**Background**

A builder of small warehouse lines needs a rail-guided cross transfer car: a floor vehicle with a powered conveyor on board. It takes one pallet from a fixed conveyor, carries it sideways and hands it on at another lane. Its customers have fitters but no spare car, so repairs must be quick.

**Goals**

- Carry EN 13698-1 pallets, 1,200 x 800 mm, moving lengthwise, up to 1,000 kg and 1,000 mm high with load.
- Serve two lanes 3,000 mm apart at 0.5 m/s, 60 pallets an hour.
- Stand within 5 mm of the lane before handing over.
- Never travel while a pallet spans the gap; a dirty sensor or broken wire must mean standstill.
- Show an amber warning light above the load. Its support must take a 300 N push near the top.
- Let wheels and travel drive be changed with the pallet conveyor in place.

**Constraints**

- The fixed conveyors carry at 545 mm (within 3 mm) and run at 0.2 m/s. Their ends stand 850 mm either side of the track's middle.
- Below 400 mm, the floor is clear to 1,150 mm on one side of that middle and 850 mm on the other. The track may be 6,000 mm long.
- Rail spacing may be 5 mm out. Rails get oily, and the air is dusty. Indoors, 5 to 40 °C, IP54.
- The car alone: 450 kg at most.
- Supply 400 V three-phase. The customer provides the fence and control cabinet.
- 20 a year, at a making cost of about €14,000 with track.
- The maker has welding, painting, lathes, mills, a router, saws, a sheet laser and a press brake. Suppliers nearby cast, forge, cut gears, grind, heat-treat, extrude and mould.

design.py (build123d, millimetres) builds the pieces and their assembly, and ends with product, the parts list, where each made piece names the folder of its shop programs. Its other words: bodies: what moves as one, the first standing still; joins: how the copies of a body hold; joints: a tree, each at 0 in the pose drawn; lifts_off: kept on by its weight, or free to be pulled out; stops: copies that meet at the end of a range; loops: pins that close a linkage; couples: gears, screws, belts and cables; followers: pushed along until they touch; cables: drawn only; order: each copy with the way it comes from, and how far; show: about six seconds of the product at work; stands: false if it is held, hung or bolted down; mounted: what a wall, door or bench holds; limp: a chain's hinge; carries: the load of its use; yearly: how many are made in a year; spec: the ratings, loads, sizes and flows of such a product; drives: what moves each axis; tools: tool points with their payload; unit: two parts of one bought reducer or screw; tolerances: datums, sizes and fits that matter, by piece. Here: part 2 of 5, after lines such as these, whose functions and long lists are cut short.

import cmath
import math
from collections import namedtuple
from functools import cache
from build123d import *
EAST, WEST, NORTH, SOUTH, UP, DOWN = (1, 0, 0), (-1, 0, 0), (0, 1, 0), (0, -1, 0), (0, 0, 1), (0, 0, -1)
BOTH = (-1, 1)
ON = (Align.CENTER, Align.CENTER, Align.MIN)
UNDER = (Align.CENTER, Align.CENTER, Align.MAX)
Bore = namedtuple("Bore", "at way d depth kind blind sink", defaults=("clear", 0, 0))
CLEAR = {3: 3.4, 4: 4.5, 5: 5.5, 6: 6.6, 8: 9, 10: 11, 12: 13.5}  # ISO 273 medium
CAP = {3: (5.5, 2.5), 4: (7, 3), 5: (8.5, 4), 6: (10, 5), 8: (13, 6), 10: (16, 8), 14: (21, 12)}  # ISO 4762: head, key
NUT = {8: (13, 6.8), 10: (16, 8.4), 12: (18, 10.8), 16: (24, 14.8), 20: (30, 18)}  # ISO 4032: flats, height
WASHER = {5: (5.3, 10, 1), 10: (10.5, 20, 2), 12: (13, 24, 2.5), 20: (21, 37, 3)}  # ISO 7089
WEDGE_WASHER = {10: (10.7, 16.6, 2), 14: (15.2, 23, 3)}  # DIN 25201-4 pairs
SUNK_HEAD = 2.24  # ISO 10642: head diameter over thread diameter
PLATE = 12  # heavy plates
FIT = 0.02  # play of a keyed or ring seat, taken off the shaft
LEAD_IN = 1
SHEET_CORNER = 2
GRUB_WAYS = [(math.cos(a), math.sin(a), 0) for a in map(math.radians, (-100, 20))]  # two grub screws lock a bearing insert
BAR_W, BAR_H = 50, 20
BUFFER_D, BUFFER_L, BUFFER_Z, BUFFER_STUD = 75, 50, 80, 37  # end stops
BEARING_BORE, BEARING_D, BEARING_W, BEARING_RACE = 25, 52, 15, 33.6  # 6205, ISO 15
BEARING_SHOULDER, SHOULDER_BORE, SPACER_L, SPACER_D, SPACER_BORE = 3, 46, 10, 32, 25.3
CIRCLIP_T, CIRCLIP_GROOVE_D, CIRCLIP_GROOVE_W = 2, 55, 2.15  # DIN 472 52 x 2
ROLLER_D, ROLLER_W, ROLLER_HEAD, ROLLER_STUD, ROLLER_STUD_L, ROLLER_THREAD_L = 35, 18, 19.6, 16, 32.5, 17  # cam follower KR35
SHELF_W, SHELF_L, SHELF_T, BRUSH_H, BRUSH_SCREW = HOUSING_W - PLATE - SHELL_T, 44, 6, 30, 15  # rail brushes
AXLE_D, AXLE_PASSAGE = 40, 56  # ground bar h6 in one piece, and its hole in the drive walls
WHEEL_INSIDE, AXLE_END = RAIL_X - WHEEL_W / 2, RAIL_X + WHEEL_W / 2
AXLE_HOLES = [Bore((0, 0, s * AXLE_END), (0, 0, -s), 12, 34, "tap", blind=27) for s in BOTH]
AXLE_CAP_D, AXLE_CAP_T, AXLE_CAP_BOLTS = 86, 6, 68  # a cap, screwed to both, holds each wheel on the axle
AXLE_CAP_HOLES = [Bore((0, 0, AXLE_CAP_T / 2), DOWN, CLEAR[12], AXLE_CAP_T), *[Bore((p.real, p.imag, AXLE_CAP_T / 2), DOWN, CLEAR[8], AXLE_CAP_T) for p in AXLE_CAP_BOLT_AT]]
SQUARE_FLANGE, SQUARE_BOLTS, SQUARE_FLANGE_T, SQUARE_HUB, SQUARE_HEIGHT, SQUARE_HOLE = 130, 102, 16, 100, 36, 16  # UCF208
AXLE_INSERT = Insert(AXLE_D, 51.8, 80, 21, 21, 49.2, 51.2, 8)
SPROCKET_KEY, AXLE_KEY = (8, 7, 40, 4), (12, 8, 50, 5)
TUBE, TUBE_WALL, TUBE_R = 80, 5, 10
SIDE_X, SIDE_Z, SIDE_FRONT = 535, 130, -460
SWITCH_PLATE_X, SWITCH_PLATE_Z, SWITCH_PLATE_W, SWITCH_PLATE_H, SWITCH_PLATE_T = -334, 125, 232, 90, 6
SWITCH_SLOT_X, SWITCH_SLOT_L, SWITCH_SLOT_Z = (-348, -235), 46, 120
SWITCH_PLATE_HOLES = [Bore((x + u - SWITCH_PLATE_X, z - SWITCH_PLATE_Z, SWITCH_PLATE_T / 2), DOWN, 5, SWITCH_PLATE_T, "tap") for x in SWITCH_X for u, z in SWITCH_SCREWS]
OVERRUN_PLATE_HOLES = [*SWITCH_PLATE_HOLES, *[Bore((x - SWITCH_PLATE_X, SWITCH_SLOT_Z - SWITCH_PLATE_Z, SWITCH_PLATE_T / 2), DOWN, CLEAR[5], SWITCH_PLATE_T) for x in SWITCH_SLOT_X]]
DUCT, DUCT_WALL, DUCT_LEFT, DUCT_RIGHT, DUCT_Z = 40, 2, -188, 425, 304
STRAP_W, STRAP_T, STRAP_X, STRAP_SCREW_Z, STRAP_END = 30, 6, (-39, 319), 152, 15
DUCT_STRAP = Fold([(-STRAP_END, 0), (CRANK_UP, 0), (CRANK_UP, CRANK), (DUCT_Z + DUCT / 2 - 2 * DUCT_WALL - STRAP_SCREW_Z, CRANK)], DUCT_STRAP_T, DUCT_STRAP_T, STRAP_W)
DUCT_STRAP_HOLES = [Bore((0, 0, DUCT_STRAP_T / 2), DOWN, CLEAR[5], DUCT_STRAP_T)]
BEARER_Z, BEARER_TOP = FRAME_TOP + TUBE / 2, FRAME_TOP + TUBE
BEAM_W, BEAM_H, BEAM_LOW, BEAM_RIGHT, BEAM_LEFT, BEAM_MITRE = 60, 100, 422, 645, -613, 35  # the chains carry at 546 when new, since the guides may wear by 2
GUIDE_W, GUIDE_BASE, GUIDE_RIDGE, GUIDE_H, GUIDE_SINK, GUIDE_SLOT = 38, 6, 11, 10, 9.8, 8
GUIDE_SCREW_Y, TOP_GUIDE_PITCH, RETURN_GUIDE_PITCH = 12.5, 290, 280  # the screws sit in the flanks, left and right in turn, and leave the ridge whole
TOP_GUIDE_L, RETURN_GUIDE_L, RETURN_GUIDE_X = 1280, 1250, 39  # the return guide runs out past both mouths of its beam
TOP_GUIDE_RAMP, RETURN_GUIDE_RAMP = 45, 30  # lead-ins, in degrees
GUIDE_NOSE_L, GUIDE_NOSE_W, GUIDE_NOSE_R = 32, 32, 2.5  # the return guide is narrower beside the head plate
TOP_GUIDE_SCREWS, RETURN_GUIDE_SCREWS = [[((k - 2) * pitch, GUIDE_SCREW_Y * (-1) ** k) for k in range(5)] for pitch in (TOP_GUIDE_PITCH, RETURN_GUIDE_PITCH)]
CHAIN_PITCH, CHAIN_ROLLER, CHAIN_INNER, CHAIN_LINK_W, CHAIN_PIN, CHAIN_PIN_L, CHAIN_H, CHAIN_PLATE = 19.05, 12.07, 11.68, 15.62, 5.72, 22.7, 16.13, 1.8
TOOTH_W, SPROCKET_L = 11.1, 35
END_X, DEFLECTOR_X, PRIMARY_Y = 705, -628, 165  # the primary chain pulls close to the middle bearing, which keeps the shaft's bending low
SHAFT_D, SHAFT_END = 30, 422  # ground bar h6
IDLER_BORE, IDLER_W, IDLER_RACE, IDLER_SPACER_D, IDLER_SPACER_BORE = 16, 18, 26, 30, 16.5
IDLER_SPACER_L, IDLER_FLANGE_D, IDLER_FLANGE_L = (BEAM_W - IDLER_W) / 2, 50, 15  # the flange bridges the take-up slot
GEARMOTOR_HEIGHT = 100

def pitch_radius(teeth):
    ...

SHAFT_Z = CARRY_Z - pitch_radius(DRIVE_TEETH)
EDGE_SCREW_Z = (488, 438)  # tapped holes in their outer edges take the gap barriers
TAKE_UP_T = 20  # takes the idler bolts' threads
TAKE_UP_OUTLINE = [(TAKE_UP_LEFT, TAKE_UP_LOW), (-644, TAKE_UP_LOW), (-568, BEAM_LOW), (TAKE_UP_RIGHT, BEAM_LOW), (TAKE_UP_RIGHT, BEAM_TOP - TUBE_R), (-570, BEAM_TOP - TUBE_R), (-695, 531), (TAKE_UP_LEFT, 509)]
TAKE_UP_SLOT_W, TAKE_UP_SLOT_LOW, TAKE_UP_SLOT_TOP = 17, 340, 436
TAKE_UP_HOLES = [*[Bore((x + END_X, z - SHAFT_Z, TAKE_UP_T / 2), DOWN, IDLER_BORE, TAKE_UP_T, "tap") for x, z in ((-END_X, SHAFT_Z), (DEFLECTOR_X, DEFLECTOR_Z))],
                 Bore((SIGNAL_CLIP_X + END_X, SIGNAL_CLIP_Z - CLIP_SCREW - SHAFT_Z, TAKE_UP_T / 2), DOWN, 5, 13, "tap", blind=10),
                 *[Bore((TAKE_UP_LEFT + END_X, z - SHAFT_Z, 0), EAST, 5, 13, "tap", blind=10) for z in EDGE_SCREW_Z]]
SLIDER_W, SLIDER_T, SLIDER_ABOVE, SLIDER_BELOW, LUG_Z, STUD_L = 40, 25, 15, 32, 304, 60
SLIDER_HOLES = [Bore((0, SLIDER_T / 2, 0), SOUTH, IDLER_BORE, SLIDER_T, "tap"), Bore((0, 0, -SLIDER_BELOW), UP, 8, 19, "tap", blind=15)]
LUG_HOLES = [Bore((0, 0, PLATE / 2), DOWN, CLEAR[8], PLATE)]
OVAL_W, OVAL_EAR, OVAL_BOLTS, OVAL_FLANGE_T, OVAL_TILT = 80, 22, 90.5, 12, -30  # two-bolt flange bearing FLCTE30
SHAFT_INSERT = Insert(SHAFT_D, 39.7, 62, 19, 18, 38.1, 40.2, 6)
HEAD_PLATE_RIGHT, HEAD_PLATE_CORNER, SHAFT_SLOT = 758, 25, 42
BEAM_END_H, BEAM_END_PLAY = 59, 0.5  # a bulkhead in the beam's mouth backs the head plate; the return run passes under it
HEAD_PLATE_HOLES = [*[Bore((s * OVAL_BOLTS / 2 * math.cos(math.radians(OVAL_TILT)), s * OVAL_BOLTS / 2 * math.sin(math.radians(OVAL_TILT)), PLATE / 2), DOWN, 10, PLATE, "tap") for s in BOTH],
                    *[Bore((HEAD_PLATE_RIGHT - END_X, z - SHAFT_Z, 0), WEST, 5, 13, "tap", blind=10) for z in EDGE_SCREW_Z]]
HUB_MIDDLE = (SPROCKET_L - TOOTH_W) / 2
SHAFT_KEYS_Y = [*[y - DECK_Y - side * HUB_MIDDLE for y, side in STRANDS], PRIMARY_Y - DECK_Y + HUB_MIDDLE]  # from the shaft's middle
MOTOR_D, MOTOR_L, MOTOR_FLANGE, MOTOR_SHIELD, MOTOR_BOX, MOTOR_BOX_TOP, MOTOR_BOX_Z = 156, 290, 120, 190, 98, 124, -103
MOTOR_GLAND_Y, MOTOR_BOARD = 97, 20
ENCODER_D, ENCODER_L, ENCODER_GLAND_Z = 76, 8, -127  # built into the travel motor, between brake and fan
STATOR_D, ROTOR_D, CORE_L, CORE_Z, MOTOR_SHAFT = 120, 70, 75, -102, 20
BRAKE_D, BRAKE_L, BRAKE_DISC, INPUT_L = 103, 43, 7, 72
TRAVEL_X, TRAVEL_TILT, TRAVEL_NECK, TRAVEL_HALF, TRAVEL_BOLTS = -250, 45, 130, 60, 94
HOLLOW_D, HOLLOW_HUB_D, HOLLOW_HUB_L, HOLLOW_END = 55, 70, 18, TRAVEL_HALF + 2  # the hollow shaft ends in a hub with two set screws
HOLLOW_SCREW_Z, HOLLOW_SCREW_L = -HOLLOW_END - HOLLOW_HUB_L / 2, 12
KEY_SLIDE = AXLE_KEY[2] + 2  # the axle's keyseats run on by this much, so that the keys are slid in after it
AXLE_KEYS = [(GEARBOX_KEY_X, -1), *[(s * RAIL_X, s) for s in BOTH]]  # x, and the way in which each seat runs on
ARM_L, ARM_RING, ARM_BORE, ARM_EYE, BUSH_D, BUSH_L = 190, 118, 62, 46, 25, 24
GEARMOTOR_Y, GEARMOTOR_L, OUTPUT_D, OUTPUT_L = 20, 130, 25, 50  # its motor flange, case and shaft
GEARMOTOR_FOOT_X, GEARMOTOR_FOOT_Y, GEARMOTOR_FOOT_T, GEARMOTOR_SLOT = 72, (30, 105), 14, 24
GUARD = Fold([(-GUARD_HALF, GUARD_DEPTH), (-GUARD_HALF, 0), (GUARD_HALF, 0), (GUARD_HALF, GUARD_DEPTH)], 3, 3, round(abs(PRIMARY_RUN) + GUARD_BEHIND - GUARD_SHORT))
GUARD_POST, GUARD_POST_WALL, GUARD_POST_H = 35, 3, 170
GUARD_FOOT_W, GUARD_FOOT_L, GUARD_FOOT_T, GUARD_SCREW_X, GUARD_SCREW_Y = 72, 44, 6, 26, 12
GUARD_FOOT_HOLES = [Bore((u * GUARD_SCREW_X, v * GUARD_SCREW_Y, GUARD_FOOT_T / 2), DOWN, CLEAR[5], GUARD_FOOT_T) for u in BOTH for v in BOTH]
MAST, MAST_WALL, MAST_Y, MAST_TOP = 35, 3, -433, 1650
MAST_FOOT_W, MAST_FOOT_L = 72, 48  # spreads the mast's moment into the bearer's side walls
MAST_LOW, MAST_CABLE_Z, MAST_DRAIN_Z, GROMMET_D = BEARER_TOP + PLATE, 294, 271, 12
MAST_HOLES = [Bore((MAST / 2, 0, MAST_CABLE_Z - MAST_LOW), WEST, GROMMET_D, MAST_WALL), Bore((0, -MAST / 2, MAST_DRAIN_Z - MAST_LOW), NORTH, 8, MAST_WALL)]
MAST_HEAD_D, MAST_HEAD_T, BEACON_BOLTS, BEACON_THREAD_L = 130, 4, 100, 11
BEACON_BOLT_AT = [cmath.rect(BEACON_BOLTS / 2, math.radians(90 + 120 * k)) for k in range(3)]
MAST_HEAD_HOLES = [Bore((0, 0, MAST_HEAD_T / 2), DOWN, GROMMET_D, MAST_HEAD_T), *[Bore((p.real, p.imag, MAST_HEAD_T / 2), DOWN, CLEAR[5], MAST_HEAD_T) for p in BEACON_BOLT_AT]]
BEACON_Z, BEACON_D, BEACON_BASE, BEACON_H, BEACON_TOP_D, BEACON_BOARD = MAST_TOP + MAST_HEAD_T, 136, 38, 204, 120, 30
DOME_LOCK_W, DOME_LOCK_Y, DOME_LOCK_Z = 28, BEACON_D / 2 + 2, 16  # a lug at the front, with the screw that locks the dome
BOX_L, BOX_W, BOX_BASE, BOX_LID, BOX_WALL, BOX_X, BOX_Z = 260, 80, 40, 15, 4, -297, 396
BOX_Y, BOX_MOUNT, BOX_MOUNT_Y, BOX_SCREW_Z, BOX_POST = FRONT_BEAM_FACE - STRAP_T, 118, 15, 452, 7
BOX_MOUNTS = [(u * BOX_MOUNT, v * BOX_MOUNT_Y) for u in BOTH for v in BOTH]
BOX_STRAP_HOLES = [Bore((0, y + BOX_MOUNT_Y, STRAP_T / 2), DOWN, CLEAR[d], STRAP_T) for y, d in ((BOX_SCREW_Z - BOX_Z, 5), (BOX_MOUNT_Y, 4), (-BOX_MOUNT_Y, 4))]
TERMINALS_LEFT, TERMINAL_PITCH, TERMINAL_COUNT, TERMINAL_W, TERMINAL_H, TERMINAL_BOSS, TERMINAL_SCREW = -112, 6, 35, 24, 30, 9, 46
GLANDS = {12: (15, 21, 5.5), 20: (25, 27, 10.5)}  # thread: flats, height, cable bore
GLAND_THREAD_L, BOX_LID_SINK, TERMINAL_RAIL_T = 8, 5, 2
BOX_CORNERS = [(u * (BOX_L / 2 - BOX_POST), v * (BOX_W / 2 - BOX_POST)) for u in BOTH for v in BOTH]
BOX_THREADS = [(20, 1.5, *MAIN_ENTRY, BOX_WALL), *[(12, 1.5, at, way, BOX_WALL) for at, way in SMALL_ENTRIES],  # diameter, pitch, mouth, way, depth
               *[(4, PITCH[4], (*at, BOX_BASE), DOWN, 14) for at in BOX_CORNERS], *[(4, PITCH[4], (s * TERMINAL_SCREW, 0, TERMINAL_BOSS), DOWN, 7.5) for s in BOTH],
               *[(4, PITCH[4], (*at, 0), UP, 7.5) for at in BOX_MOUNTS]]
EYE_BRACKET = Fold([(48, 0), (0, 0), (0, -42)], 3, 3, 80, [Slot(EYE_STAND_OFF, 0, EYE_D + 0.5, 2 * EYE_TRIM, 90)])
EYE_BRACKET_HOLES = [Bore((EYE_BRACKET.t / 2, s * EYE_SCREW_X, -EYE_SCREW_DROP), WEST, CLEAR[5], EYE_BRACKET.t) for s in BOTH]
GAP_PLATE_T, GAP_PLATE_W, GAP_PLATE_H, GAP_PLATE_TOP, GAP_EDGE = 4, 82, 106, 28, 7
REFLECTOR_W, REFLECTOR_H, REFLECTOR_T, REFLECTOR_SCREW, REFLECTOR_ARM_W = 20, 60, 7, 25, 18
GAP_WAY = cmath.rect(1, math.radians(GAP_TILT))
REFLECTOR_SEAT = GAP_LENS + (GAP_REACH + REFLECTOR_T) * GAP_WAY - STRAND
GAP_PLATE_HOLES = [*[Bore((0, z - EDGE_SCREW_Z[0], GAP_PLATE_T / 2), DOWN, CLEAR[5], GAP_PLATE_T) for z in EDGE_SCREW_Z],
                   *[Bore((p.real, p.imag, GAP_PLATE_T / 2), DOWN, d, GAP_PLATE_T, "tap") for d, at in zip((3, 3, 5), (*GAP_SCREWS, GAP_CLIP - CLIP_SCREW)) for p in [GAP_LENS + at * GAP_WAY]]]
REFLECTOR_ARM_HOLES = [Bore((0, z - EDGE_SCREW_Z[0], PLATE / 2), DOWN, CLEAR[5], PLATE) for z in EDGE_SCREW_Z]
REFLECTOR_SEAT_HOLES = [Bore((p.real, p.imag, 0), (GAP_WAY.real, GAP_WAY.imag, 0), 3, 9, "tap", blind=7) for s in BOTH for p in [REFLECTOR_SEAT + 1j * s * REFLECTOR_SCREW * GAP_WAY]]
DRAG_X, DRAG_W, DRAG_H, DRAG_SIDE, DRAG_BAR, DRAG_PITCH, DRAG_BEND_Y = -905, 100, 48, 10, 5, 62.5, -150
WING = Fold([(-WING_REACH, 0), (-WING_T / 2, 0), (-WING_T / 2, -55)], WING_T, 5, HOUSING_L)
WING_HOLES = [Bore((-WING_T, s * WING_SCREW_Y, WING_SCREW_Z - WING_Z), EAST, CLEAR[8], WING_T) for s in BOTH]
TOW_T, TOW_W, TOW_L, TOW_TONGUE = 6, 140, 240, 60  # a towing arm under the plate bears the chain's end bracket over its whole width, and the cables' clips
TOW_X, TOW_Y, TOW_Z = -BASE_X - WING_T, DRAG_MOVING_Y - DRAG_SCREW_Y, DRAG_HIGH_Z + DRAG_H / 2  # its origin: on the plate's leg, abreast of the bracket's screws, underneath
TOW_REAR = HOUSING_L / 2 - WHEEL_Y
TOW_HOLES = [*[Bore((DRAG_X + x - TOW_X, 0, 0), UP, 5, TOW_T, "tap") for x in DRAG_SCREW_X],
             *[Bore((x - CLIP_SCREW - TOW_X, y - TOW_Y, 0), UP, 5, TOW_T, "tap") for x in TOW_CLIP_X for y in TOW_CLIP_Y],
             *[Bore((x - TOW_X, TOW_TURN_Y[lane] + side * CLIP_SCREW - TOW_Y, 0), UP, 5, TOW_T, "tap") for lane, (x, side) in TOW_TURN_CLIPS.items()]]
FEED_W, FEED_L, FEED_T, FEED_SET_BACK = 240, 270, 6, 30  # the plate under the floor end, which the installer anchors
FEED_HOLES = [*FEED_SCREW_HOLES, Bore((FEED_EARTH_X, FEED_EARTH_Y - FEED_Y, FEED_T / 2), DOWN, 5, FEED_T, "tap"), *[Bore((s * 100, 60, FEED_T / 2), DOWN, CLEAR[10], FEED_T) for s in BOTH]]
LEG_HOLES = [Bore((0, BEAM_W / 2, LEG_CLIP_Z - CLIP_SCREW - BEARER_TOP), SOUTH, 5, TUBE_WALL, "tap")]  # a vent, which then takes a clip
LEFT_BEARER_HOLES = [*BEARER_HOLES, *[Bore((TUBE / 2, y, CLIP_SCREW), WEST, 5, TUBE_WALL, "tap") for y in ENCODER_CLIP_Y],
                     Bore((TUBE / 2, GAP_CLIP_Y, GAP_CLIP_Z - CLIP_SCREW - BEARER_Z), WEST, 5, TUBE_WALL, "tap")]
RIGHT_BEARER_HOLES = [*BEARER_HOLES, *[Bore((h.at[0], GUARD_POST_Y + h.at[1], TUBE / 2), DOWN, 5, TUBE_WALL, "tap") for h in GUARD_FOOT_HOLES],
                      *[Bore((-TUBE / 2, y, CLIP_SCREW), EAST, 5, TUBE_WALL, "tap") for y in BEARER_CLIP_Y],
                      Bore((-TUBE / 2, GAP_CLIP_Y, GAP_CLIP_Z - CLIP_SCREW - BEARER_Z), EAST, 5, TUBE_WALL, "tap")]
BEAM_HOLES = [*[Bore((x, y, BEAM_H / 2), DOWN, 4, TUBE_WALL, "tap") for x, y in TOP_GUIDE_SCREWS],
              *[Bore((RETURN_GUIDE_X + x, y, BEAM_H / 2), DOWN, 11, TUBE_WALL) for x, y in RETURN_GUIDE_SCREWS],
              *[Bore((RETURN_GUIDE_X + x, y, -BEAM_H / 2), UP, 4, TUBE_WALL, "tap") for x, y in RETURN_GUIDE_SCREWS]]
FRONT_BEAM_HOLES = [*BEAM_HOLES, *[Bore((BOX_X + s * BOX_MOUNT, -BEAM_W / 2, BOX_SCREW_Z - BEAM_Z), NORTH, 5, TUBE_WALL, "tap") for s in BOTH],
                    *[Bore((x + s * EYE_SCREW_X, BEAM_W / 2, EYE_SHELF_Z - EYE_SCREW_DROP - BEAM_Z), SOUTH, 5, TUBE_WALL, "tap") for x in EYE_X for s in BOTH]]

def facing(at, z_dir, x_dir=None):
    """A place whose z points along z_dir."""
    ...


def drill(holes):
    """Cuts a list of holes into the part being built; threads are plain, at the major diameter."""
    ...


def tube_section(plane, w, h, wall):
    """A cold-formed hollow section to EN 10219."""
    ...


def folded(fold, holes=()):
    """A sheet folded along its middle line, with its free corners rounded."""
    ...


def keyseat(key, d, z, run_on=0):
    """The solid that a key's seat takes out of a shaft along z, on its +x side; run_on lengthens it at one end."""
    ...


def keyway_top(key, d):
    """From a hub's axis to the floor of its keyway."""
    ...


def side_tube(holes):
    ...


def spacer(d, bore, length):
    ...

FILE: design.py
def make_idler_spacer():
    """The flange stands on the take-up plate, and the nose bears on the idler's inner ring."""
    with BuildPart() as ring:
        Cylinder(IDLER_FLANGE_D / 2, IDLER_FLANGE_L, align=ON)
        Cylinder(IDLER_SPACER_D / 2, IDLER_SPACER_L, align=ON)
        Cylinder(IDLER_SPACER_BORE / 2, IDLER_SPACER_L, align=ON, mode=Mode.SUBTRACT)
    return ring.part


def make_drive_axle():
    """z runs across the car, from its middle. The wheels' keyseats are open at the ends."""
    with BuildPart() as axle:
        Cylinder((AXLE_D - FIT) / 2, 2 * AXLE_END)
        chamfer(axle.edges().filter_by(GeomType.CIRCLE), LEAD_IN / 2)
        for x, way in AXLE_KEYS:
            add(keyseat(AXLE_KEY, AXLE_D, x, way * KEY_SLIDE), mode=Mode.SUBTRACT)
        drill(AXLE_HOLES)
    return axle.part


def make_axle_cap():
    with BuildPart() as cap:
        Cylinder(AXLE_CAP_D / 2, AXLE_CAP_T)
        drill(AXLE_CAP_HOLES)
    return cap.part


# ---------------------------------------------------------------- deck


def make_left_bearer():
    return side_tube(LEFT_BEARER_HOLES)


def make_right_bearer():
    return side_tube(RIGHT_BEARER_HOLES)


def make_leg():
    with BuildPart() as leg:
        extrude(tube_section(Plane.XY, TUBE, BEAM_W, TUBE_WALL), amount=BEAM_LOW - BEARER_TOP)
        drill(LEG_HOLES)
    return leg.part


def chain_beam(holes):
    """The return run lies inside; the left end is cut back to clear the deflector."""
    mitre = math.radians(BEAM_MITRE)
    with BuildPart() as beam:
        extrude(tube_section(Plane.YZ.offset(BEAM_RIGHT), BEAM_W, BEAM_H, TUBE_WALL), amount=BEAM_LEFT - BEAM_H - BEAM_RIGHT)
        split(bisect_by=Plane((BEAM_LEFT, 0, 0), z_dir=(math.cos(mitre), 0, math.sin(mitre))))
        drill(holes)
    return beam.part


def make_front_beam():
    return chain_beam(FRONT_BEAM_HOLES)


def make_chain_beam():
    return chain_beam(BEAM_HOLES)


def make_take_up_plate():
    """Its origin is the end idler's axis."""
    with BuildPart() as plate:
        with BuildSketch() as outline:
            Polygon(*[(x + END_X, z - SHAFT_Z) for x, z in TAKE_UP_OUTLINE], align=None)
            fillet(outline.vertices().filter_by(lambda v: v.X < TAKE_UP_OUTLINE[1][0] + END_X + 1), 8)
            with Locations((0, (TAKE_UP_SLOT_LOW + TAKE_UP_SLOT_TOP) / 2 - SHAFT_Z)):
                SlotCenterToCenter(TAKE_UP_SLOT_TOP - TAKE_UP_SLOT_LOW, TAKE_UP_SLOT_W, rotation=90, mode=Mode.SUBTRACT)
        extrude(amount=TAKE_UP_T / 2, both=True)
        drill(TAKE_UP_HOLES)
    return plate.part


def make_head_plate():
    """Its origin is the conveyor shaft's axis; the shaft drops into the open slot."""
    with BuildPart() as plate:
        with BuildSketch() as outline:
            with Locations((BEAM_RIGHT - END_X, BEAM_LOW - SHAFT_Z)):
                Rectangle(HEAD_PLATE_RIGHT - BEAM_RIGHT, BEAM_H, align=Align.MIN)
            fillet(outline.vertices().group_by(Axis.X)[-1].sort_by(Axis.Y)[-1], HEAD_PLATE_CORNER)
            fillet(outline.vertices().group_by(Axis.X)[-1].sort_by(Axis.Y)[0], 6)
            SlotCenterPoint((0, BEAM_H), (0, 0), SHAFT_SLOT, mode=Mode.SUBTRACT)
        extrude(amount=PLATE / 2, both=True)
        drill(HEAD_PLATE_HOLES)
    return plate.part


def make_beam_end():
    """Its origin lies under the beam's top wall."""
    with BuildPart() as plate:
        with BuildSketch() as outline:
            Rectangle(BEAM_W - 2 * TUBE_WALL - BEAM_END_PLAY, BEAM_END_H, align=(Align.CENTER, Align.MAX))
            chamfer(outline.vertices().group_by(Axis.Y)[-1], TUBE_WALL + 1)  # clears the tube's inside corners
        extrude(amount=PLATE / 2, both=True)
    return plate.part


def make_tension_block():
    with BuildPart() as block:
        with Locations((0, 0, -SLIDER_BELOW)):
            Box(SLIDER_W, SLIDER_T, SLIDER_ABOVE + SLIDER_BELOW, align=ON)
        drill(SLIDER_HOLES)
    return block.part


def make_tension_lug():
    with BuildPart() as lug:
        Box(SLIDER_W, SLIDER_T, PLATE)
        drill(LUG_HOLES)
    return lug.part


GUIDE_SECTION = [(-GUIDE_W / 2, 0), (GUIDE_W / 2, 0), (GUIDE_W / 2, GUIDE_BASE), (GUIDE_RIDGE / 2, GUIDE_BASE), (GUIDE_RIDGE / 2, GUIDE_H),
                 (-GUIDE_RIDGE / 2, GUIDE_H), (-GUIDE_RIDGE / 2, GUIDE_BASE), (-GUIDE_W / 2, GUIDE_BASE)]


def chain_guide(length, screws, ramp, nose=False):
    """The rollers run on the ridge. The middle screw fixes it; the others sit in slots, so that it can grow with heat."""
    with BuildPart() as guide:
        with BuildSketch(Plane.YZ):
            Polygon(*GUIDE_SECTION, align=None)
        extrude(amount=length / 2, both=True)
        for s in BOTH:
            split(bisect_by=Plane((s * length / 2, 0, 0), z_dir=(-s * math.tan(math.radians(ramp)), 0, -1)))  # lead-in
        if nose:
            with BuildSketch():
                with Locations(*[(length / 2, s * (GUIDE_NOSE_W + GUIDE_W) / 2) for s in BOTH]):
                    RectangleRounded(2 * GUIDE_NOSE_L, GUIDE_W, GUIDE_NOSE_R)
            extrude(amount=GUIDE_BASE, mode=Mode.SUBTRACT)
        drill([Bore((0, GUIDE_SCREW_Y, GUIDE_BASE), DOWN, CLEAR[4], GUIDE_BASE, sink=GUIDE_SINK)])
        slots = [(x, y) for x, y in screws if x]
        with BuildSketch():
            with Locations(*slots):
                SlotCenterToCenter(GUIDE_SLOT, CLEAR[4])
        extrude(amount=GUIDE_BASE, mode=Mode.SUBTRACT)
        rims = [w for face in guide.faces().filter_by(Plane.XY).group_by(Axis.Z)[1] for w in face.inner_wires() if abs(w.bounding_box().center().X) > GUIDE_SLOT]
        chamfer([e for w in rims for e in w.edges()], (GUIDE_SINK - CLEAR[4]) / 2)
    return guide.part


def make_top_guide():
    return chain_guide(TOP_GUIDE_L, TOP_GUIDE_SCREWS, TOP_GUIDE_RAMP)


def make_return_guide():
    return chain_guide(RETURN_GUIDE_L, RETURN_GUIDE_SCREWS, RETURN_GUIDE_RAMP, nose=True)


def make_conveyor_shaft():
    """All keyseats lie in one line, which keeps the three strands in step."""
    with BuildPart() as shaft:
        Cylinder((SHAFT_D - FIT) / 2, 2 * SHAFT_END)
        for y in SHAFT_KEYS_Y:
            add(keyseat(SPROCKET_KEY, SHAFT_D, y), mode=Mode.SUBTRACT)
    return shaft.part


def make_chain_guard():
    return folded(GUARD)


def make_guard_post():
    with BuildPart() as post:
        extrude(tube_section(Plane.XY, GUARD_POST, GUARD_POST, GUARD_POST_WALL), amount=GUARD_POST_H)
    return post.part


def make_guard_foot():
    with BuildPart() as foot:
        with BuildSketch():
            RectangleRounded(GUARD_FOOT_W, GUARD_FOOT_L, 4)
        extrude(amount=GUARD_FOOT_T / 2, both=True)
        drill(GUARD_FOOT_HOLES)
    return foot.part


# ---------------------------------------------------------------- mast and brackets


def make_mast():
    with BuildPart() as mast:
        extrude(tube_section(Plane.XY, MAST, MAST, MAST_WALL), amount=MAST_TOP - MAST_LOW)
        drill(MAST_HOLES)
    return mast.part


def make_mast_foot():
    with BuildPart() as foot:
        with BuildSketch():
            RectangleRounded(MAST_FOOT_W, MAST_FOOT_L, 4)
        extrude(amount=PLATE / 2, both=True)
    return foot.part


def make_mast_head():
    with BuildPart() as head:
        Cylinder(MAST_HEAD_D / 2, MAST_HEAD_T)
        drill(MAST_HEAD_HOLES)
    return head.part


def make_energy_chain_plate():
    return folded(WING, WING_HOLES)


def make_towing_arm():
    """Its edge at x = 0 is welded to the energy chain plate's leg."""
    tip = DRAG_X - DRAG_W / 2 - TOW_X
    with BuildPart() as arm:
        with BuildSketch() as outline:
            with Locations((0, TOW_REAR - TOW_Y)):
                Rectangle(TOW_W, TOW_L, align=Align.MAX)
            Rectangle(-tip, TOW_TONGUE, align=(Align.MAX, Align.CENTER))
            fillet(outline.vertices().filter_by(lambda v: v.X < -1), 8)
        extrude(amount=TOW_T)
        drill(TOW_HOLES)
    return arm.part


def make_feed_plate():
    with BuildPart() as plate:
        with BuildSketch():
            RectangleRounded(FEED_W, FEED_L, 8)
        extrude(amount=FEED_T / 2, both=True)
        drill(FEED_HOLES)
    return plate.part


def make_photocell_bracket():
    return folded(EYE_BRACKET, EYE_BRACKET_HOLES)


def make_barrier_plate():
    """x runs to the rear and y up, from its upper screw. It serves either end of the deck."""
    with BuildPart() as plate:
        with BuildSketch():
            with Locations((-GAP_EDGE, GAP_PLATE_TOP)):
                RectangleRounded(GAP_PLATE_W, GAP_PLATE_H, 4, align=(Align.MIN, Align.MAX))
        extrude(amount=GAP_PLATE_T / 2, both=True)
        drill(GAP_PLATE_HOLES)
    return plate.part


def make_reflector_arm():
    """x runs to the rear and y up, from its upper screw. It stays under the chains' level until it is 50 behind the pallet."""
    foot, top, knee = EDGE_SCREW_Z[1] - EDGE_SCREW_Z[0] - GAP_EDGE, REFLECTOR_H / 2 + 2, -REFLECTOR_H / 2 - 12
    post = [REFLECTOR_SEAT + complex(*at) * GAP_WAY for at in ((REFLECTOR_ARM_W, knee - REFLECTOR_ARM_W), (REFLECTOR_ARM_W, top), (0, top), (0, knee))]
    with BuildPart() as arm:
        with BuildSketch() as outline:
            Polygon((-GAP_EDGE, foot), (GAP_EDGE, foot), *[(p.real, p.imag) for p in post], (GAP_EDGE, GAP_EDGE), (-GAP_EDGE, GAP_EDGE), align=None)
            fillet(outline.vertices(), SHEET_CORNER)
        extrude(amount=PLATE / 2, both=True)
        drill(REFLECTOR_ARM_HOLES + REFLECTOR_SEAT_HOLES)
    return arm.part


def make_switch_plate():
    with BuildPart() as plate:
        with BuildSketch():
            RectangleRounded(SWITCH_PLATE_W, SWITCH_PLATE_H, 4)
            with Locations(*[(x - SWITCH_PLATE_X, SIDE_Z - SWITCH_PLATE_Z) for x in SWITCH_SLOT_X]):  # set the gap to the flags
                SlotCenterToCenter(SWITCH_SLOT_L, CLEAR[5], rotation=90, mode=Mode.SUBTRACT)
        extrude(amount=SWITCH_PLATE_T / 2, both=True)
        drill(SWITCH_PLATE_HOLES)
    return plate.part


def make_overrun_plate():
    """It has no slots, so that the overrun switches can't be set too high for their cams."""
    with BuildPart() as plate:
        with BuildSketch():
            RectangleRounded(SWITCH_PLATE_W, SWITCH_PLATE_H, 4)
        extrude(amount=SWITCH_PLATE_T / 2, both=True)
        drill(OVERRUN_PLATE_HOLES)
    return plate.part


def make_cable_duct():
    with BuildPart() as duct:
        extrude(tube_section(Plane.YZ, DUCT, DUCT, DUCT_WALL), amount=DUCT_RIGHT - DUCT_LEFT)
    return duct.part


def make_duct_strap():
    return folded(DUCT_STRAP, DUCT_STRAP_HOLES)


def make_box_strap():
    with BuildPart() as flat:
        with BuildSketch():
            with Locations((0, -STRAP_END)):
                RectangleRounded(STRAP_W, BOX_SCREW_Z - BOX_Z + BOX_MOUNT_Y + 2 * STRAP_END, SHEET_CORNER, align=(Align.CENTER, Align.MIN))
        extrude(amount=STRAP_T / 2, both=True)
        drill(BOX_STRAP_HOLES)
    return flat.part


# ---------------------------------------------------------------- bought: fasteners


def hexagon(flats, z, height, mode=Mode.ADD):
    """Adds or cuts a hexagon in the part being built."""
    with BuildSketch(Plane.XY.offset(z)) as outline:
        RegularPolygon(flats / 2, 6, major_radius=False)
    extrude(outline.sketch, amount=height, mode=mode)


def turned(profile, mode=Mode.ADD):
    """Adds or cuts a body of revolution about z, given as (radius, z), in the part being built."""
    with BuildSketch(Plane.XZ) as half:
        Polygon(*profile, align=None)
    revolve(half.sketch, axis=Axis.Z, mode=mode)


@cache
def cap_screw(d, length):
    head, key = CAP[d]
    with BuildPart() as screw:
        Cylinder(head / 2, d, align=ON)
        chamfer(screw.edges().group_by(Axis.Z)[-1], d / 11)
        Cylinder(d / 2, length, align=UNDER)
        hexagon(key, d, -0.55 * d, Mode.SUBTRACT)
    return screw.part

@cache
def sunk_screw(d, length):
    head = SUNK_HEAD * d / 2
    with BuildPart() as screw:
        turned([(0, 0), (0, -length), (d / 2, -length), (d / 2, d / 2 - head), (head, 0)])
        hexagon(0.6 * d, 0, -0.44 * d, Mode.SUBTRACT)
    return screw.part


@cache
def hex_bolt(d, length):
    with BuildPart() as bolt:
        hexagon(NUT[d][0], 0, 0.63 * d)
        Cylinder(d / 2, length, align=UNDER)
    return bolt.part


@cache
def nut(d, locking=True):
    flats, height = NUT[d]
    with BuildPart() as body:
        hexagon(flats, 0, height)
        if locking:
            turned([(0, height), (0.47 * flats, height), (0.4 * flats, height + 0.3 * d), (0, height + 0.3 * d)])
        Cylinder(d / 2, 2 * height, align=ON, mode=Mode.SUBTRACT)
    return body.part


@cache
def washer(d):
    bore, outside, thickness = WASHER[d]
    return spacer(outside, bore, thickness)


@cache
def wedge_washer(d):
    bore, outside, thickness = WEDGE_WASHER[d]
    return spacer(outside, bore, thickness)


@cache
def set_screw(d, length):
    with BuildPart() as screw:
        Cylinder(d / 2, length, align=UNDER)
        chamfer(screw.edges().group_by(Axis.Z)[0], 0.6)
        hexagon(d / 2, 0, -0.4 * length, Mode.SUBTRACT)
    return screw.part


def make_tension_stud():
    with BuildPart() as stud:
        Cylinder(4, STUD_L, align=UNDER)
        chamfer(stud.edges().filter_by(GeomType.CIRCLE), 0.6)
    return stud.part


@cache
def parallel_key(key):
    """It lies on z = 0, along x."""
    width, height, length, _ = key
    with BuildPart() as body:
        with BuildSketch():
            SlotOverall(length, width)
        extrude(amount=height)
    return body.part


def make_circlip():
    with BuildPart() as ring:
        with BuildSketch():
            Circle(CIRCLIP_GROOVE_D / 2)
            with Locations((0, -1)):
                Circle(CIRCLIP_GROOVE_D / 2 - 3.7, mode=Mode.SUBTRACT)
            with Locations((-6.5, -22.8), (6.5, -22.8)):  # lugs for the pliers
                Circle(3)
                Circle(1.25, mode=Mode.SUBTRACT)
            Rectangle(7.6, CIRCLIP_GROOVE_D, align=(Align.CENTER, Align.MAX), mode=Mode.SUBTRACT)
        extrude(amount=CIRCLIP_T)
    return ring.part


# ---------------------------------------------------------------- bought: bearings, rollers, buffers


def make_wheel_bearing_outer():
    with BuildPart() as ring:
        Cylinder(BEARING_D / 2, BEARING_W, align=ON)
        Cylinder(BEARING_RACE / 2 + 0.05, BEARING_W, align=ON, mode=Mode.SUBTRACT)
        with Locations((0, 0, 0), (0, 0, BEARING_W)):
            Cylinder(SHOULDER_BORE / 2 - 1, 0.6, mode=Mode.SUBTRACT)  # the seals lie a little deep
    return ring.part


def make_wheel_bearing_inner():
    return spacer(BEARING_RACE, BEARING_BORE, BEARING_W)


def insert_outer(insert):
    with BuildPart() as ring:
        with Locations((0, 0, insert.middle)):
            Sphere(insert.seat / 2)
            Cylinder(insert.seat, insert.width, mode=Mode.INTERSECT)
            Cylinder(insert.rim / 2 + 0.05, insert.width, mode=Mode.SUBTRACT)
        with Locations(*[(0, 0, insert.middle + s * insert.width / 2) for s in BOTH]):
            Cylinder(0.2 * insert.rim + 0.3 * insert.seat, 2.4, mode=Mode.SUBTRACT)  # seals
    return ring.part


def insert_inner(insert):
    with BuildPart() as ring:
        with Locations((0, 0, insert.top)):
            Cylinder(insert.rim / 2, insert.length, align=UNDER)
        Cylinder(insert.bore / 2, 3 * insert.length, mode=Mode.SUBTRACT)
        chamfer(ring.edges().filter_by(GeomType.CIRCLE), 0.8)
        drill([Bore((0, 0, insert.top - insert.grub), way, insert.grub, insert.rim) for way in GRUB_WAYS])
    return ring.part


def insert_seat(insert, flange, hub, height):
    """Adds hub, grease nipple and ball seat to the flange being built."""
    with Locations((0, 0, flange)):
        Cone(hub / 2, hub / 2 - 2, height - flange, align=ON)
    with Locations(facing((0, 0, (flange + height) / 2), SOUTH)):
        Cylinder(3.5, hub / 2 + 3, align=ON)
        Cylinder(2.2, hub / 2 + 7, align=ON)
    with Locations((0, 0, insert.middle)):
        Sphere(insert.seat / 2 + 0.05, mode=Mode.SUBTRACT)
    Cylinder(insert.seat / 2 + 1, 0.6 * flange, mode=Mode.SUBTRACT)


def make_axle_bearing_housing():
    with BuildPart() as housing:
        with BuildSketch():
            RectangleRounded(SQUARE_FLANGE, SQUARE_FLANGE, (SQUARE_FLANGE - SQUARE_BOLTS) / 2)
        extrude(amount=SQUARE_FLANGE_T)
        fillet(housing.edges().group_by(Axis.Z)[-1], 1)
        insert_seat(AXLE_INSERT, SQUARE_FLANGE_T, SQUARE_HUB, SQUARE_HEIGHT)
        with GridLocations(SQUARE_BOLTS, SQUARE_BOLTS, 2, 2):
            Cylinder(SQUARE_HOLE / 2, SQUARE_FLANGE_T, align=ON, mode=Mode.SUBTRACT)
    return housing.part


def make_shaft_bearing_housing():
    lean = math.acos((OVAL_W - OVAL_EAR) / OVAL_BOLTS)
    waist, ear = cmath.rect(OVAL_W / 2, lean), OVAL_BOLTS / 2 + cmath.rect(OVAL_EAR / 2, lean)
    quarter = [ear, waist]
    with BuildPart() as housing:
        with BuildSketch():
            Circle(OVAL_W / 2)
            with GridLocations(OVAL_BOLTS, 0, 2, 1):
                Circle(OVAL_EAR / 2)
            half = quarter + [-p.conjugate() for p in quarter[::-1]]
            Polygon(*[(p.real, p.imag) for p in half + [-p for p in half]], align=None)
        extrude(amount=OVAL_FLANGE_T)
        fillet(housing.edges().group_by(Axis.Z)[-1], 1.5)
        insert_seat(SHAFT_INSERT, OVAL_FLANGE_T, 73, 30)
        with GridLocations(OVAL_BOLTS, 0, 2, 1):
            Cylinder(5.75, OVAL_FLANGE_T, align=ON, mode=Mode.SUBTRACT)
    return housing.part


def make_guide_roller_stud():
    """The shoulder lies on z = 0, the roller below it."""
    cheek = (ROLLER_HEAD - ROLLER_W) / 2
    with BuildPart() as stud:
        turned([(0, ROLLER_STUD_L), (0, -ROLLER_HEAD), (13.5, -ROLLER_HEAD), (13.5, 3 - ROLLER_HEAD), (10, 3 - ROLLER_HEAD), (10, -3), (13.5, -3), (13.5, 0),
                (ROLLER_STUD / 2, 0), (ROLLER_STUD / 2, ROLLER_STUD_L - cheek), (ROLLER_STUD / 2 - cheek, ROLLER_STUD_L)])
        hexagon(8, -ROLLER_HEAD, 6, Mode.SUBTRACT)
    return stud.part


def make_guide_roller_ring():
    with BuildPart() as ring:
        with Locations((0, 0, -ROLLER_HEAD / 2)):
            Cylinder(ROLLER_D / 2, ROLLER_W)
            chamfer(ring.edges().filter_by(GeomType.CIRCLE), 0.6)
            Cylinder(10.05, ROLLER_W, mode=Mode.SUBTRACT)
        with Locations((0, 0, 0), (0, 0, -ROLLER_HEAD)):
            Cylinder(13.6, 6.1, mode=Mode.SUBTRACT)
    return ring.part


def make_rail_brush():
    back = 12
    with BuildPart() as brush:
        Box(BAR_W, 24, back, align=UNDER)
        with GridLocations(8, 12, 6, 2):
            Cylinder(3, BRUSH_H, align=UNDER)  # tufts
        with GridLocations(2 * BRUSH_SCREW, 0, 2, 1):
            Cylinder(2.5, back - 1, align=UNDER, mode=Mode.SUBTRACT)
    return brush.part


def make_buffer():
    with BuildPart() as buffer:
        Cylinder(BUFFER_D / 2, BUFFER_L, align=ON)
        fillet(buffer.edges().group_by(Axis.Z)[-1], 5)
        Cylinder(6, BUFFER_STUD, align=UNDER)
    return buffer.part


def make_post_plug():
    """Its head lies on z = 0; three ribs grip in the tube."""
    inside = GUARD_POST - 2 * GUARD_POST_WALL
    with BuildPart() as plug:
        with BuildSketch():
            RectangleRounded(GUARD_POST, GUARD_POST, 2 * GUARD_POST_WALL)
        extrude(amount=4)
        chamfer(plug.edges().group_by(Axis.Z)[-1], LEAD_IN)
        Box(inside - 5, inside - 5, 14, align=UNDER)
        with BuildSketch(*[Plane.XY.offset(-z) for z in (4, 8, 12)]):
            RectangleRounded(inside + 2 * FIT, inside + 2 * FIT, GUARD_POST_WALL + FIT)
        extrude(amount=1)
        Box(inside - 9, inside - 9, 14, align=UNDER, mode=Mode.SUBTRACT)
    return plug.part


def make_torque_bush():
    with BuildPart() as bush:
        Cylinder((BUSH_D + 2 * FIT) / 2, BUSH_L - 6)
        chamfer(bush.edges().filter_by(GeomType.CIRCLE), LEAD_IN / 2)
        Cylinder(8, BUSH_L)
        Cylinder(5.1, BUSH_L, mode=Mode.SUBTRACT)
    return bush.part


# ---------------------------------------------------------------- bought: chains and sprockets


def toothed_rim(teeth):
    """Adds a toothed disc to the part being built, with a gap along +x."""
    p, seat, flank = pitch_radius(teeth), 0.505 * CHAIN_ROLLER, 0.12 * CHAIN_ROLLER * (teeth + 2)
    tips, half = p + 0.22 * CHAIN_PITCH, math.radians(70 - 45 / teeth)
    end, centre = p - cmath.rect(seat, -half), p - cmath.rect(seat + flank, -half)
    reach = tips + 0.3
    tip = cmath.rect(reach, cmath.phase(centre) - math.acos((abs(centre) ** 2 + reach ** 2 - flank ** 2) / (2 * abs(centre) * reach)))
    on = centre + cmath.rect(flank, (cmath.phase(end - centre) + cmath.phase(tip - centre)) / 2)
    root, taper = tips - CHAIN_PITCH / 2, 0.13 * CHAIN_PITCH
    turned([(0, -TOOTH_W / 2), (root, -TOOTH_W / 2), (tips, taper - TOOTH_W / 2), (tips, TOOTH_W / 2 - taper), (root, TOOTH_W / 2), (0, TOOTH_W / 2)])
    with BuildSketch() as gap:
        with BuildLine():
            ThreePointArc((end.real, end.imag), (p - seat, 0), (end.real, -end.imag))
            for s in BOTH:
                ThreePointArc(*[(q.real, s * q.imag) for q in (end, on, tip)])
            Polyline((tip.real, -tip.imag), (reach + 1, -tip.imag), (reach + 1, tip.imag), (tip.real, tip.imag))
        make_face()
    with BuildSketch() as gaps:
        with PolarLocations(0, teeth):
            add(gap.sketch)
    extrude(gaps.sketch, amount=TOOTH_W / 2, both=True, mode=Mode.SUBTRACT)


def sprocket(teeth, bore, hub):
    """The teeth are centred on z = 0 and the hub points along +z, with one set screw over the key and one square to it."""
    with BuildPart() as wheel:
        toothed_rim(teeth)
        Cylinder(hub / 2, SPROCKET_L - TOOTH_W / 2, align=ON)
        Cylinder(bore / 2, 2 * SPROCKET_L, mode=Mode.SUBTRACT)
        chamfer(wheel.edges().filter_by(GeomType.CIRCLE).filter_by(lambda e: e.is_closed and e.radius < hub / 2 - 1), LEAD_IN)
        Box(keyway_top(SPROCKET_KEY, bore), SPROCKET_KEY[0], 2 * SPROCKET_L, align=(Align.MIN, Align.CENTER, Align.CENTER), mode=Mode.SUBTRACT)
        with Locations(*[facing((0, 0, SPROCKET_L / 2), way) for way in (EAST, NORTH)]):
            Cylinder(3, hub / 2, align=ON, mode=Mode.SUBTRACT)
    return wheel.part


def idler(teeth):
    with BuildPart() as wheel:
        toothed_rim(teeth)
        Cylinder(20, IDLER_W - 4)  # outer ring of its sealed bearing
        with Locations(*[(0, 0, s * (IDLER_W - 4) / 2) for s in BOTH]):
            Cylinder(17.5, 2, mode=Mode.SUBTRACT)
        Cylinder(IDLER_RACE / 2 + 0.05, IDLER_W, mode=Mode.SUBTRACT)
        Cylinder(IDLER_RACE / 2 + 1.55, 6.1, mode=Mode.SUBTRACT)  # ball track
    return wheel.part


def make_idler_race():
    with BuildPart() as ring:
        Cylinder(IDLER_RACE / 2, IDLER_W)
        Cylinder(IDLER_RACE / 2 + 1.5, 6)
        Cylinder(IDLER_BORE / 2, IDLER_W, mode=Mode.SUBTRACT)
    return ring.part


def link_places(pins):
    return [Location(((p + q).real / 2, (p + q).imag / 2), math.degrees(cmath.phase(q - p))) for p, q in zip(pins, pins[1:] + pins[:1])]


def roller_chain(pins):
    """A closed loop of inner and outer links, in x and y."""
    with BuildPart() as inner:
        with BuildSketch():
            SlotCenterToCenter(CHAIN_PITCH, CHAIN_H)
        extrude(amount=CHAIN_LINK_W / 2, both=True)
        Box(3 * CHAIN_PITCH, CHAIN_H, CHAIN_INNER, mode=Mode.SUBTRACT)
        with GridLocations(CHAIN_PITCH, 0, 2, 1):
            Cylinder(CHAIN_ROLLER / 2, CHAIN_INNER)
            Cylinder(CHAIN_PIN / 2 + 0.04, CHAIN_PIN_L, mode=Mode.SUBTRACT)
    with BuildPart() as outer:
        with BuildSketch(*[Plane.XY.offset(s * (CHAIN_LINK_W + CHAIN_PLATE + 0.1) / 2) for s in BOTH]):
            SlotCenterToCenter(CHAIN_PITCH, CHAIN_H)
        extrude(amount=CHAIN_PLATE / 2, both=True)
        with GridLocations(CHAIN_PITCH, 0, 2, 1):
            Cylinder(CHAIN_PIN / 2, CHAIN_PIN_L)
    links = inner.part.solid(), outer.part.solid()
    return Part(Compound([links[k % 2].moved(place) for k, place in enumerate(link_places(pins))]).wrapped)


# ---------------------------------------------------------------- bought: gearmotors


def motor_housing(encoder=False):
    """The flange lies on z = 0, the motor below it; the terminal box faces +y and its glands +x."""
    flange, fins_from, fins_to = 12, -42, 15 - MOTOR_SHIELD
    with BuildPart() as housing:
        with BuildSketch(Plane.XY.offset(fins_from)):
            Circle(0.44 * MOTOR_D)
            with PolarLocations(0.45 * MOTOR_D, 36):
                Rectangle(0.1 * MOTOR_D, 2.8)
        extrude(amount=fins_to - fins_from)
        turned([(0, 3), (0, fins_from), (0.48 * MOTOR_D, fins_from), (0.48 * MOTOR_D, -24), (MOTOR_FLANGE / 2, -flange), (MOTOR_FLANGE / 2, 0), (40, 0), (40, 3)])  # front shield and spigot
        with Locations((0, 0, fins_to)):
            Cylinder(0.42 * MOTOR_D, MOTOR_SHIELD + fins_to, align=UNDER)  # rear shield, on which the brake disc rubs
            with PolarLocations(0, 2, 45, 180):
                Box(MOTOR_D - 4.4, 8, 12, align=UNDER)  # lugs for the cowl
        with Locations(facing((0, MOTOR_BOX_TOP, MOTOR_BOX_Z), NORTH, EAST)):
            Box(MOTOR_BOX, MOTOR_BOX, 62, align=UNDER)
            Box(MOTOR_BOX + 4, MOTOR_BOX + 4, 8, align=UNDER)  # lid
            with GridLocations(MOTOR_BOX - 10, MOTOR_BOX - 10, 2, 2):
                Cylinder(4, 3, mode=Mode.SUBTRACT)
            with Locations((0, 0, -4)):
                Box(MOTOR_BOX - 8, MOTOR_BOX - 8, 42, align=UNDER, mode=Mode.SUBTRACT)
            with Locations((0, 0, -46)):
                Box(2 * MOTOR_BOARD, 56, 26, align=ON)  # terminal board
        with Locations(facing((MOTOR_BOX / 2, MOTOR_GLAND_Y, MOTOR_BOX_Z), EAST)):
            Cylinder(12, 22, align=ON)  # gland M20
            Cylinder(GLANDS[20][2] / 2, 46, mode=Mode.SUBTRACT)
        if encoder:
            with Locations(facing((MOTOR_BOX / 2, MOTOR_GLAND_Y, ENCODER_GLAND_Z), EAST)):
                Cylinder(7.5, 18, align=ON)  # gland M12
                Cylinder(GLANDS[12][2] / 2, 38, mode=Mode.SUBTRACT)
        turned([(0, 3), (0, -MOTOR_SHIELD), (23.5, -MOTOR_SHIELD), (23.5, fins_to), (STATOR_D / 2, fins_to), (STATOR_D / 2, -30), (23.5, -30), (23.5, -16),
                (MOTOR_SHAFT / 2 + 0.5, -16), (MOTOR_SHAFT / 2 + 0.5, 3)], Mode.SUBTRACT)  # room for stator and bearings
    return housing.part


def make_motor_stator():
    with BuildPart() as stator:
        with Locations((0, 0, CORE_Z)):
            Cylinder(STATOR_D / 2 - 5, CORE_L + 50)  # end windings
            fillet(stator.edges().filter_by(GeomType.CIRCLE), 8)
            Cylinder(ROTOR_D / 2 + 4, 2 * CORE_L, mode=Mode.SUBTRACT)
            Cylinder(STATOR_D / 2, CORE_L)
            Cylinder(ROTOR_D / 2 + 0.3, CORE_L, mode=Mode.SUBTRACT)
    return stator.part


def make_motor_rotor():
    with BuildPart() as rotor:
        Cylinder(9.5, 40, align=ON)
        Cylinder(MOTOR_SHAFT / 2, MOTOR_L - 18, align=UNDER)
        with Locations((0, 0, CORE_Z)):
            Cylinder(ROTOR_D / 2, CORE_L)
        with Locations((0, 0, 30 - MOTOR_L)):  # fan
            Cylinder(16, 24)
            with PolarLocations(38, 7):
                Box(50, 3, 24)
    return rotor.part


def make_motor_bearings():
    with BuildPart() as bearings:
        with Locations((0, 0, -23), (0, 0, 8 - MOTOR_SHIELD)):  # 6204
            Cylinder(23.5, 14)
            Cylinder(MOTOR_SHAFT / 2 + 0.02, 14, mode=Mode.SUBTRACT)
    return bearings.part


def make_motor_cowl():
    with BuildPart() as cowl:
        with Locations((0, 0, -MOTOR_L)):
            Cylinder(MOTOR_D / 2, MOTOR_L - MOTOR_SHIELD + 14, align=ON)
        fillet(cowl.edges().group_by(Axis.Z)[0], 12)
        offset(amount=-2, openings=cowl.faces().sort_by(Axis.Z)[-1])
        with BuildSketch(Plane.XY.offset(-MOTOR_L)):
            Circle(37)
            Circle(31, mode=Mode.SUBTRACT)
            with PolarLocations(0, 2, 45, 180):
                Rectangle(MOTOR_D, 5, mode=Mode.SUBTRACT)
            with PolarLocations(53, 36):
                Rectangle(20, 3)
        extrude(amount=2, mode=Mode.SUBTRACT)  # air grille
    return cowl.part


def make_brake_magnet():
    """Coil body and armature plate, on three sleeves."""
    with BuildPart() as magnet:
        with Locations((0, 0, -MOTOR_SHIELD - BRAKE_DISC)):
            Cylinder(BRAKE_D / 2, BRAKE_L - BRAKE_DISC, align=UNDER)
            Cylinder(15.5, BRAKE_L, align=UNDER, mode=Mode.SUBTRACT)
        with Locations((0, 0, -MOTOR_SHIELD - BRAKE_DISC - 6)):
            Cylinder(BRAKE_D / 2, 0.2, align=UNDER, mode=Mode.SUBTRACT)  # air gap
        with Locations((0, 0, -MOTOR_SHIELD)):
            with PolarLocations(45, 3):
                Cylinder(4.5, BRAKE_L + 5, align=UNDER)
    return magnet.part


def make_brake_disc():
    with BuildPart() as disc:
        with Locations((0, 0, -MOTOR_SHIELD)):
            Cylinder(39.5, BRAKE_DISC, align=UNDER)
            Cylinder(15, 20, align=UNDER)
            Cylinder(MOTOR_SHAFT / 2, 20, align=UNDER, mode=Mode.SUBTRACT)
    return disc.part


def make_encoder():
    """The sensor ring, on the brake's back; it reads a pole ring in the fan's hub."""
    with BuildPart() as ring:
        with Locations((0, 0, -MOTOR_SHIELD - BRAKE_L)):
            Cylinder(ENCODER_D / 2, ENCODER_L, align=UNDER)
            Cylinder(MOTOR_SHAFT / 2 + 1, ENCODER_L, align=UNDER, mode=Mode.SUBTRACT)
    return ring.part


def make_gearbox_input():
    """The pinion sleeve on the motor's shaft."""
    with BuildPart() as sleeve:
        turned([(0, 40), (9.5, 40), (9.5, 6), (15, 6), (15, 48), (17, 48), (12, INPUT_L), (0, INPUT_L)])
    return sleeve.part


def make_travel_gear_case():
    """The hollow shaft lies along x, the motor hangs toward -z."""
    with BuildPart() as case:
        with BuildSketch(Plane.YZ):
            with Locations((0, -20)):
                RectangleRounded(140, 180, 45)
        extrude(amount=TRAVEL_HALF - 6, both=True)
        fillet(case.edges().group_by(Axis.X)[0] + case.edges().group_by(Axis.X)[-1], 6)
        Cylinder(ARM_RING / 2 - 2, 2 * TRAVEL_HALF, rotation=(0, 90, 0))  # side flanges
        turned([(0, -100), (0, -TRAVEL_NECK), (MOTOR_FLANGE / 2, -TRAVEL_NECK), (MOTOR_FLANGE / 2, 10 - TRAVEL_NECK), (46, 16 - TRAVEL_NECK), (46, -100)])
        with Locations(facing((0, -70, -20), SOUTH)):
            Cylinder(7, 16)  # breather
        Cylinder(61, 2 * TRAVEL_HALF - 40, rotation=(0, 90, 0), mode=Mode.SUBTRACT)  # oil room
        Cylinder(HOLLOW_D / 2 + 0.05, 2 * TRAVEL_HALF, rotation=(0, 90, 0), mode=Mode.SUBTRACT)
        turned([(0, -40), (0, -TRAVEL_NECK), (40, -TRAVEL_NECK), (40, 4 - TRAVEL_NECK), (30, 4 - TRAVEL_NECK), (30, -40)], Mode.SUBTRACT)
        with Locations(facing((TRAVEL_HALF, 0, 0), WEST, UP)):
            with PolarLocations(TRAVEL_BOLTS / 2, 4):
                Cylinder(4, 16, align=ON, mode=Mode.SUBTRACT)
    return case.part


def make_travel_gear_output():
    """The hollow shaft, with its wheel; its hub has one set screw over the key and one square to it."""
    with BuildPart() as shaft:
        Cylinder(HOLLOW_D / 2, 2 * HOLLOW_END)
        Cylinder(TRAVEL_NECK - INPUT_L - 1, 26)
        with Locations(*[(0, 0, s * (TRAVEL_HALF - 26.05)) for s in BOTH]):
            Cylinder(HOLLOW_D / 2 + 5, 12)  # shoulders for its bearings
        with Locations((0, 0, HOLLOW_SCREW_Z)):
            Cylinder(HOLLOW_HUB_D / 2, HOLLOW_HUB_L)
        Cylinder(AXLE_D / 2, 3 * TRAVEL_HALF, mode=Mode.SUBTRACT)
        chamfer(shaft.edges().filter_by(GeomType.CIRCLE).filter_by(lambda e: e.radius < HOLLOW_D / 2 - 1), LEAD_IN)
        Box(keyway_top(AXLE_KEY, AXLE_D), AXLE_KEY[0], 3 * TRAVEL_HALF, align=(Align.MIN, Align.CENTER, Align.CENTER), mode=Mode.SUBTRACT)
        drill([Bore((0, 0, HOLLOW_SCREW_Z), way, 8, HOLLOW_HUB_D) for way in (EAST, NORTH)])
    return shaft.part


def make_conveyor_gear_case():
    """The motor's flange lies on z = 0 and the output points along +z; the feet lie toward +y."""
    with BuildPart() as case:
        with BuildSketch(Plane.XY.offset(12)):
            with Locations((0, 17)):
                RectangleRounded(112, 150, 36)
        extrude(amount=GEARMOTOR_L - 20)
        fillet(case.edges().group_by(Axis.Z)[-1], 6)
        Cylinder(MOTOR_FLANGE / 2, 12, align=ON)
        Cylinder(36, GEARMOTOR_L, align=ON)
        with Locations(*[(0, GEARMOTOR_HEIGHT - GEARMOTOR_FOOT_T / 2, y) for y in GEARMOTOR_FOOT_Y]):
            Box(2 * GEARMOTOR_FOOT_X + 28, GEARMOTOR_FOOT_T, 30)
        with Locations(*[facing((s * GEARMOTOR_FOOT_X, GEARMOTOR_HEIGHT, y), SOUTH) for s in BOTH for y in GEARMOTOR_FOOT_Y]):
            Cylinder(CLEAR[10] / 2, GEARMOTOR_FOOT_T, align=ON, mode=Mode.SUBTRACT)
        with Locations(facing((0, -58, 60), SOUTH)):
            Cylinder(7, 16)  # breather
        with BuildSketch(Plane.XY.offset(20)):
            with Locations((0, 17)):
                RectangleRounded(100, 138, 30)
        extrude(amount=82, mode=Mode.SUBTRACT)  # oil room
        turned([(0, 0), (40, 0), (40, 4), (30, 4), (30, 30), (15.05, 30), (15.05, GEARMOTOR_L), (0, GEARMOTOR_L)], Mode.SUBTRACT)
    return case.part


def make_conveyor_gear_output():
    """The output shaft with its wheel, and its key on +x."""
    width, height, length, depth = SPROCKET_KEY
    end, start = GEARMOTOR_L + OUTPUT_L, INPUT_L + 0.3
    with BuildPart() as shaft:
        turned([(0, start), (12, start), (12, start + 3), (46, start + 3), (46, 96), (20, 96), (20, 101.95), (15, 101.95), (15, GEARMOTOR_L), (OUTPUT_D / 2, GEARMOTOR_L),
                (OUTPUT_D / 2, end - LEAD_IN), (OUTPUT_D / 2 - LEAD_IN, end), (0, end)])
        with BuildSketch(Plane((OUTPUT_D / 2 - depth, 0, PRIMARY_Y - GEARMOTOR_Y + HUB_MIDDLE), x_dir=UP, z_dir=EAST)):
            SlotOverall(length, width)
        extrude(amount=height)
    return shaft.part


# ---------------------------------------------------------------- bought: electrics


def make_beacon_base():
    with BuildPart() as base:
        turned([(0, 0), (BEACON_D / 2, 0), (BEACON_D / 2, 12), (BEACON_D / 2 - 3, BEACON_BASE), (BEACON_D / 2 - 9, BEACON_BASE), (BEACON_D / 2 - 9, 12), (0, 12)])
        with Locations((0, 0, BEACON_BOARD)):
            Cylinder(BEACON_D / 2 - 8, 4, align=ON)  # deck with the terminals underneath
            Cylinder(16, 50, align=ON)  # mirror drive and lamp holder
        Cylinder(10, 12, align=ON, mode=Mode.SUBTRACT)
        with Locations(*[(p.real, p.imag) for p in BEACON_BOLT_AT]):
            Cylinder(2.5, BEACON_THREAD_L, align=ON, mode=Mode.SUBTRACT)
        with Locations((0, -DOME_LOCK_Y, 0)):
            Box(DOME_LOCK_W, 10, BEACON_BASE, align=(Align.CENTER, Align.MIN, Align.MIN))
        drill([Bore((0, -DOME_LOCK_Y, DOME_LOCK_Z), NORTH, 5, 8)])
    return base.part


def make_beacon_dome_lock():
    """A pan head screw with a cross recess."""
    with BuildPart() as screw:
        Cylinder(4.75, 3.7, align=ON)
        fillet(screw.edges().group_by(Axis.Z)[-1], 2)
        Cylinder(2.5, 7, align=UNDER)
        with Locations((0, 0, 3.7)):
            with PolarLocations(0, 2, 0, 180):
                Box(4.8, 1, 2.4, align=UNDER, mode=Mode.SUBTRACT)
    return screw.part


def make_beacon_dome():
    with BuildPart() as dome:
        with Locations((0, 0, BEACON_BASE)):
            Cone(BEACON_D / 2 - 3, BEACON_TOP_D / 2, BEACON_H - BEACON_BASE, align=ON)
        fillet(dome.edges().group_by(Axis.Z)[-1], 16)
        offset(amount=-3, openings=dome.faces().sort_by(Axis.Z)[0])
    return dome.part


def make_beacon_mirror():
    with BuildPart() as dish:
        with Locations((0, 0, 130)):
            Sphere(50)
            Sphere(49, mode=Mode.SUBTRACT)
        split(bisect_by=Plane.XZ.offset(-14), keep=Keep.BOTTOM)
        with Locations((0, 0, BEACON_BOARD + 40)):
            Cylinder(30, 4, align=ON)  # turntable
            Cylinder(16, 4, align=ON, mode=Mode.SUBTRACT)
        with Locations((0, 24, BEACON_BOARD + 42)):
            Box(14, 3, 14.5, align=ON)
    return dish.part


def make_beacon_lamp():
    with BuildPart() as lamp:
        with Locations((0, 0, BEACON_BOARD + 50)):
            Cylinder(7.5, 40, align=ON)
        with Locations((0, 0, 130)):
            Sphere(14)
    return lamp.part


def box_half(depth, floor_at):
    """Adds base or lid of the terminal box to the part being built: a tray with four corner posts."""
    with BuildSketch() as outside:
        RectangleRounded(BOX_L, BOX_W, 5)
    extrude(outside.sketch, amount=depth)
    with BuildSketch(Plane.XY.offset(floor_at)) as room:
        Rectangle(BOX_L - 2 * BOX_WALL, BOX_W - 2 * BOX_WALL)
        with Locations(*BOX_CORNERS):
            Circle(BOX_POST, mode=Mode.SUBTRACT)
    extrude(room.sketch, amount=depth - BOX_WALL, mode=Mode.SUBTRACT)


def make_terminal_box():
    with BuildPart() as box:
        box_half(BOX_BASE, BOX_WALL)
        with Locations(*BOX_MOUNTS, *[(s * TERMINAL_SCREW, 0) for s in BOTH]):  # blind bosses keep it tight
            Cylinder(5, TERMINAL_BOSS, align=ON)
        drill([Bore(at, way, d, depth) for d, _, at, way, depth in BOX_THREADS])
    return box.part


def make_terminal_box_lid():
    with BuildPart() as lid:
        box_half(BOX_LID, 0)
        fillet(lid.edges().group_by(Axis.Z)[-1], 2)
        with Locations(*[(*at, BOX_LID) for at in BOX_CORNERS]):
            CounterBoreHole(CLEAR[4] / 2, 3.8, BOX_LID_SINK)
    return lid.part


def make_terminals():
    """Mini terminals on a rail 15 wide, to EN 60715."""
    places = [x for k in range(TERMINAL_COUNT) if abs(abs(x := TERMINALS_LEFT + (k + 0.5) * TERMINAL_PITCH) - TERMINAL_SCREW) > 7]
    with BuildPart() as row:
        with Locations((TERMINALS_LEFT, 0)):
            Box(TERMINAL_COUNT * TERMINAL_PITCH, 15, TERMINAL_RAIL_T, align=(Align.MIN, Align.CENTER, Align.MIN))
        with Locations(*[(x, 0, TERMINAL_RAIL_T) for x in places]):
            Box(TERMINAL_PITCH - 0.4, TERMINAL_W, TERMINAL_H - TERMINAL_RAIL_T, align=ON)
        with Locations(*[(x, s * 6, TERMINAL_H) for x in places for s in BOTH]):
            Cylinder(1.8, 8, mode=Mode.SUBTRACT)  # clamp screws
        with GridLocations(2 * TERMINAL_SCREW, 0, 2, 1):
            Cylinder(CLEAR[4] / 2, 6, mode=Mode.SUBTRACT)
    return row.part
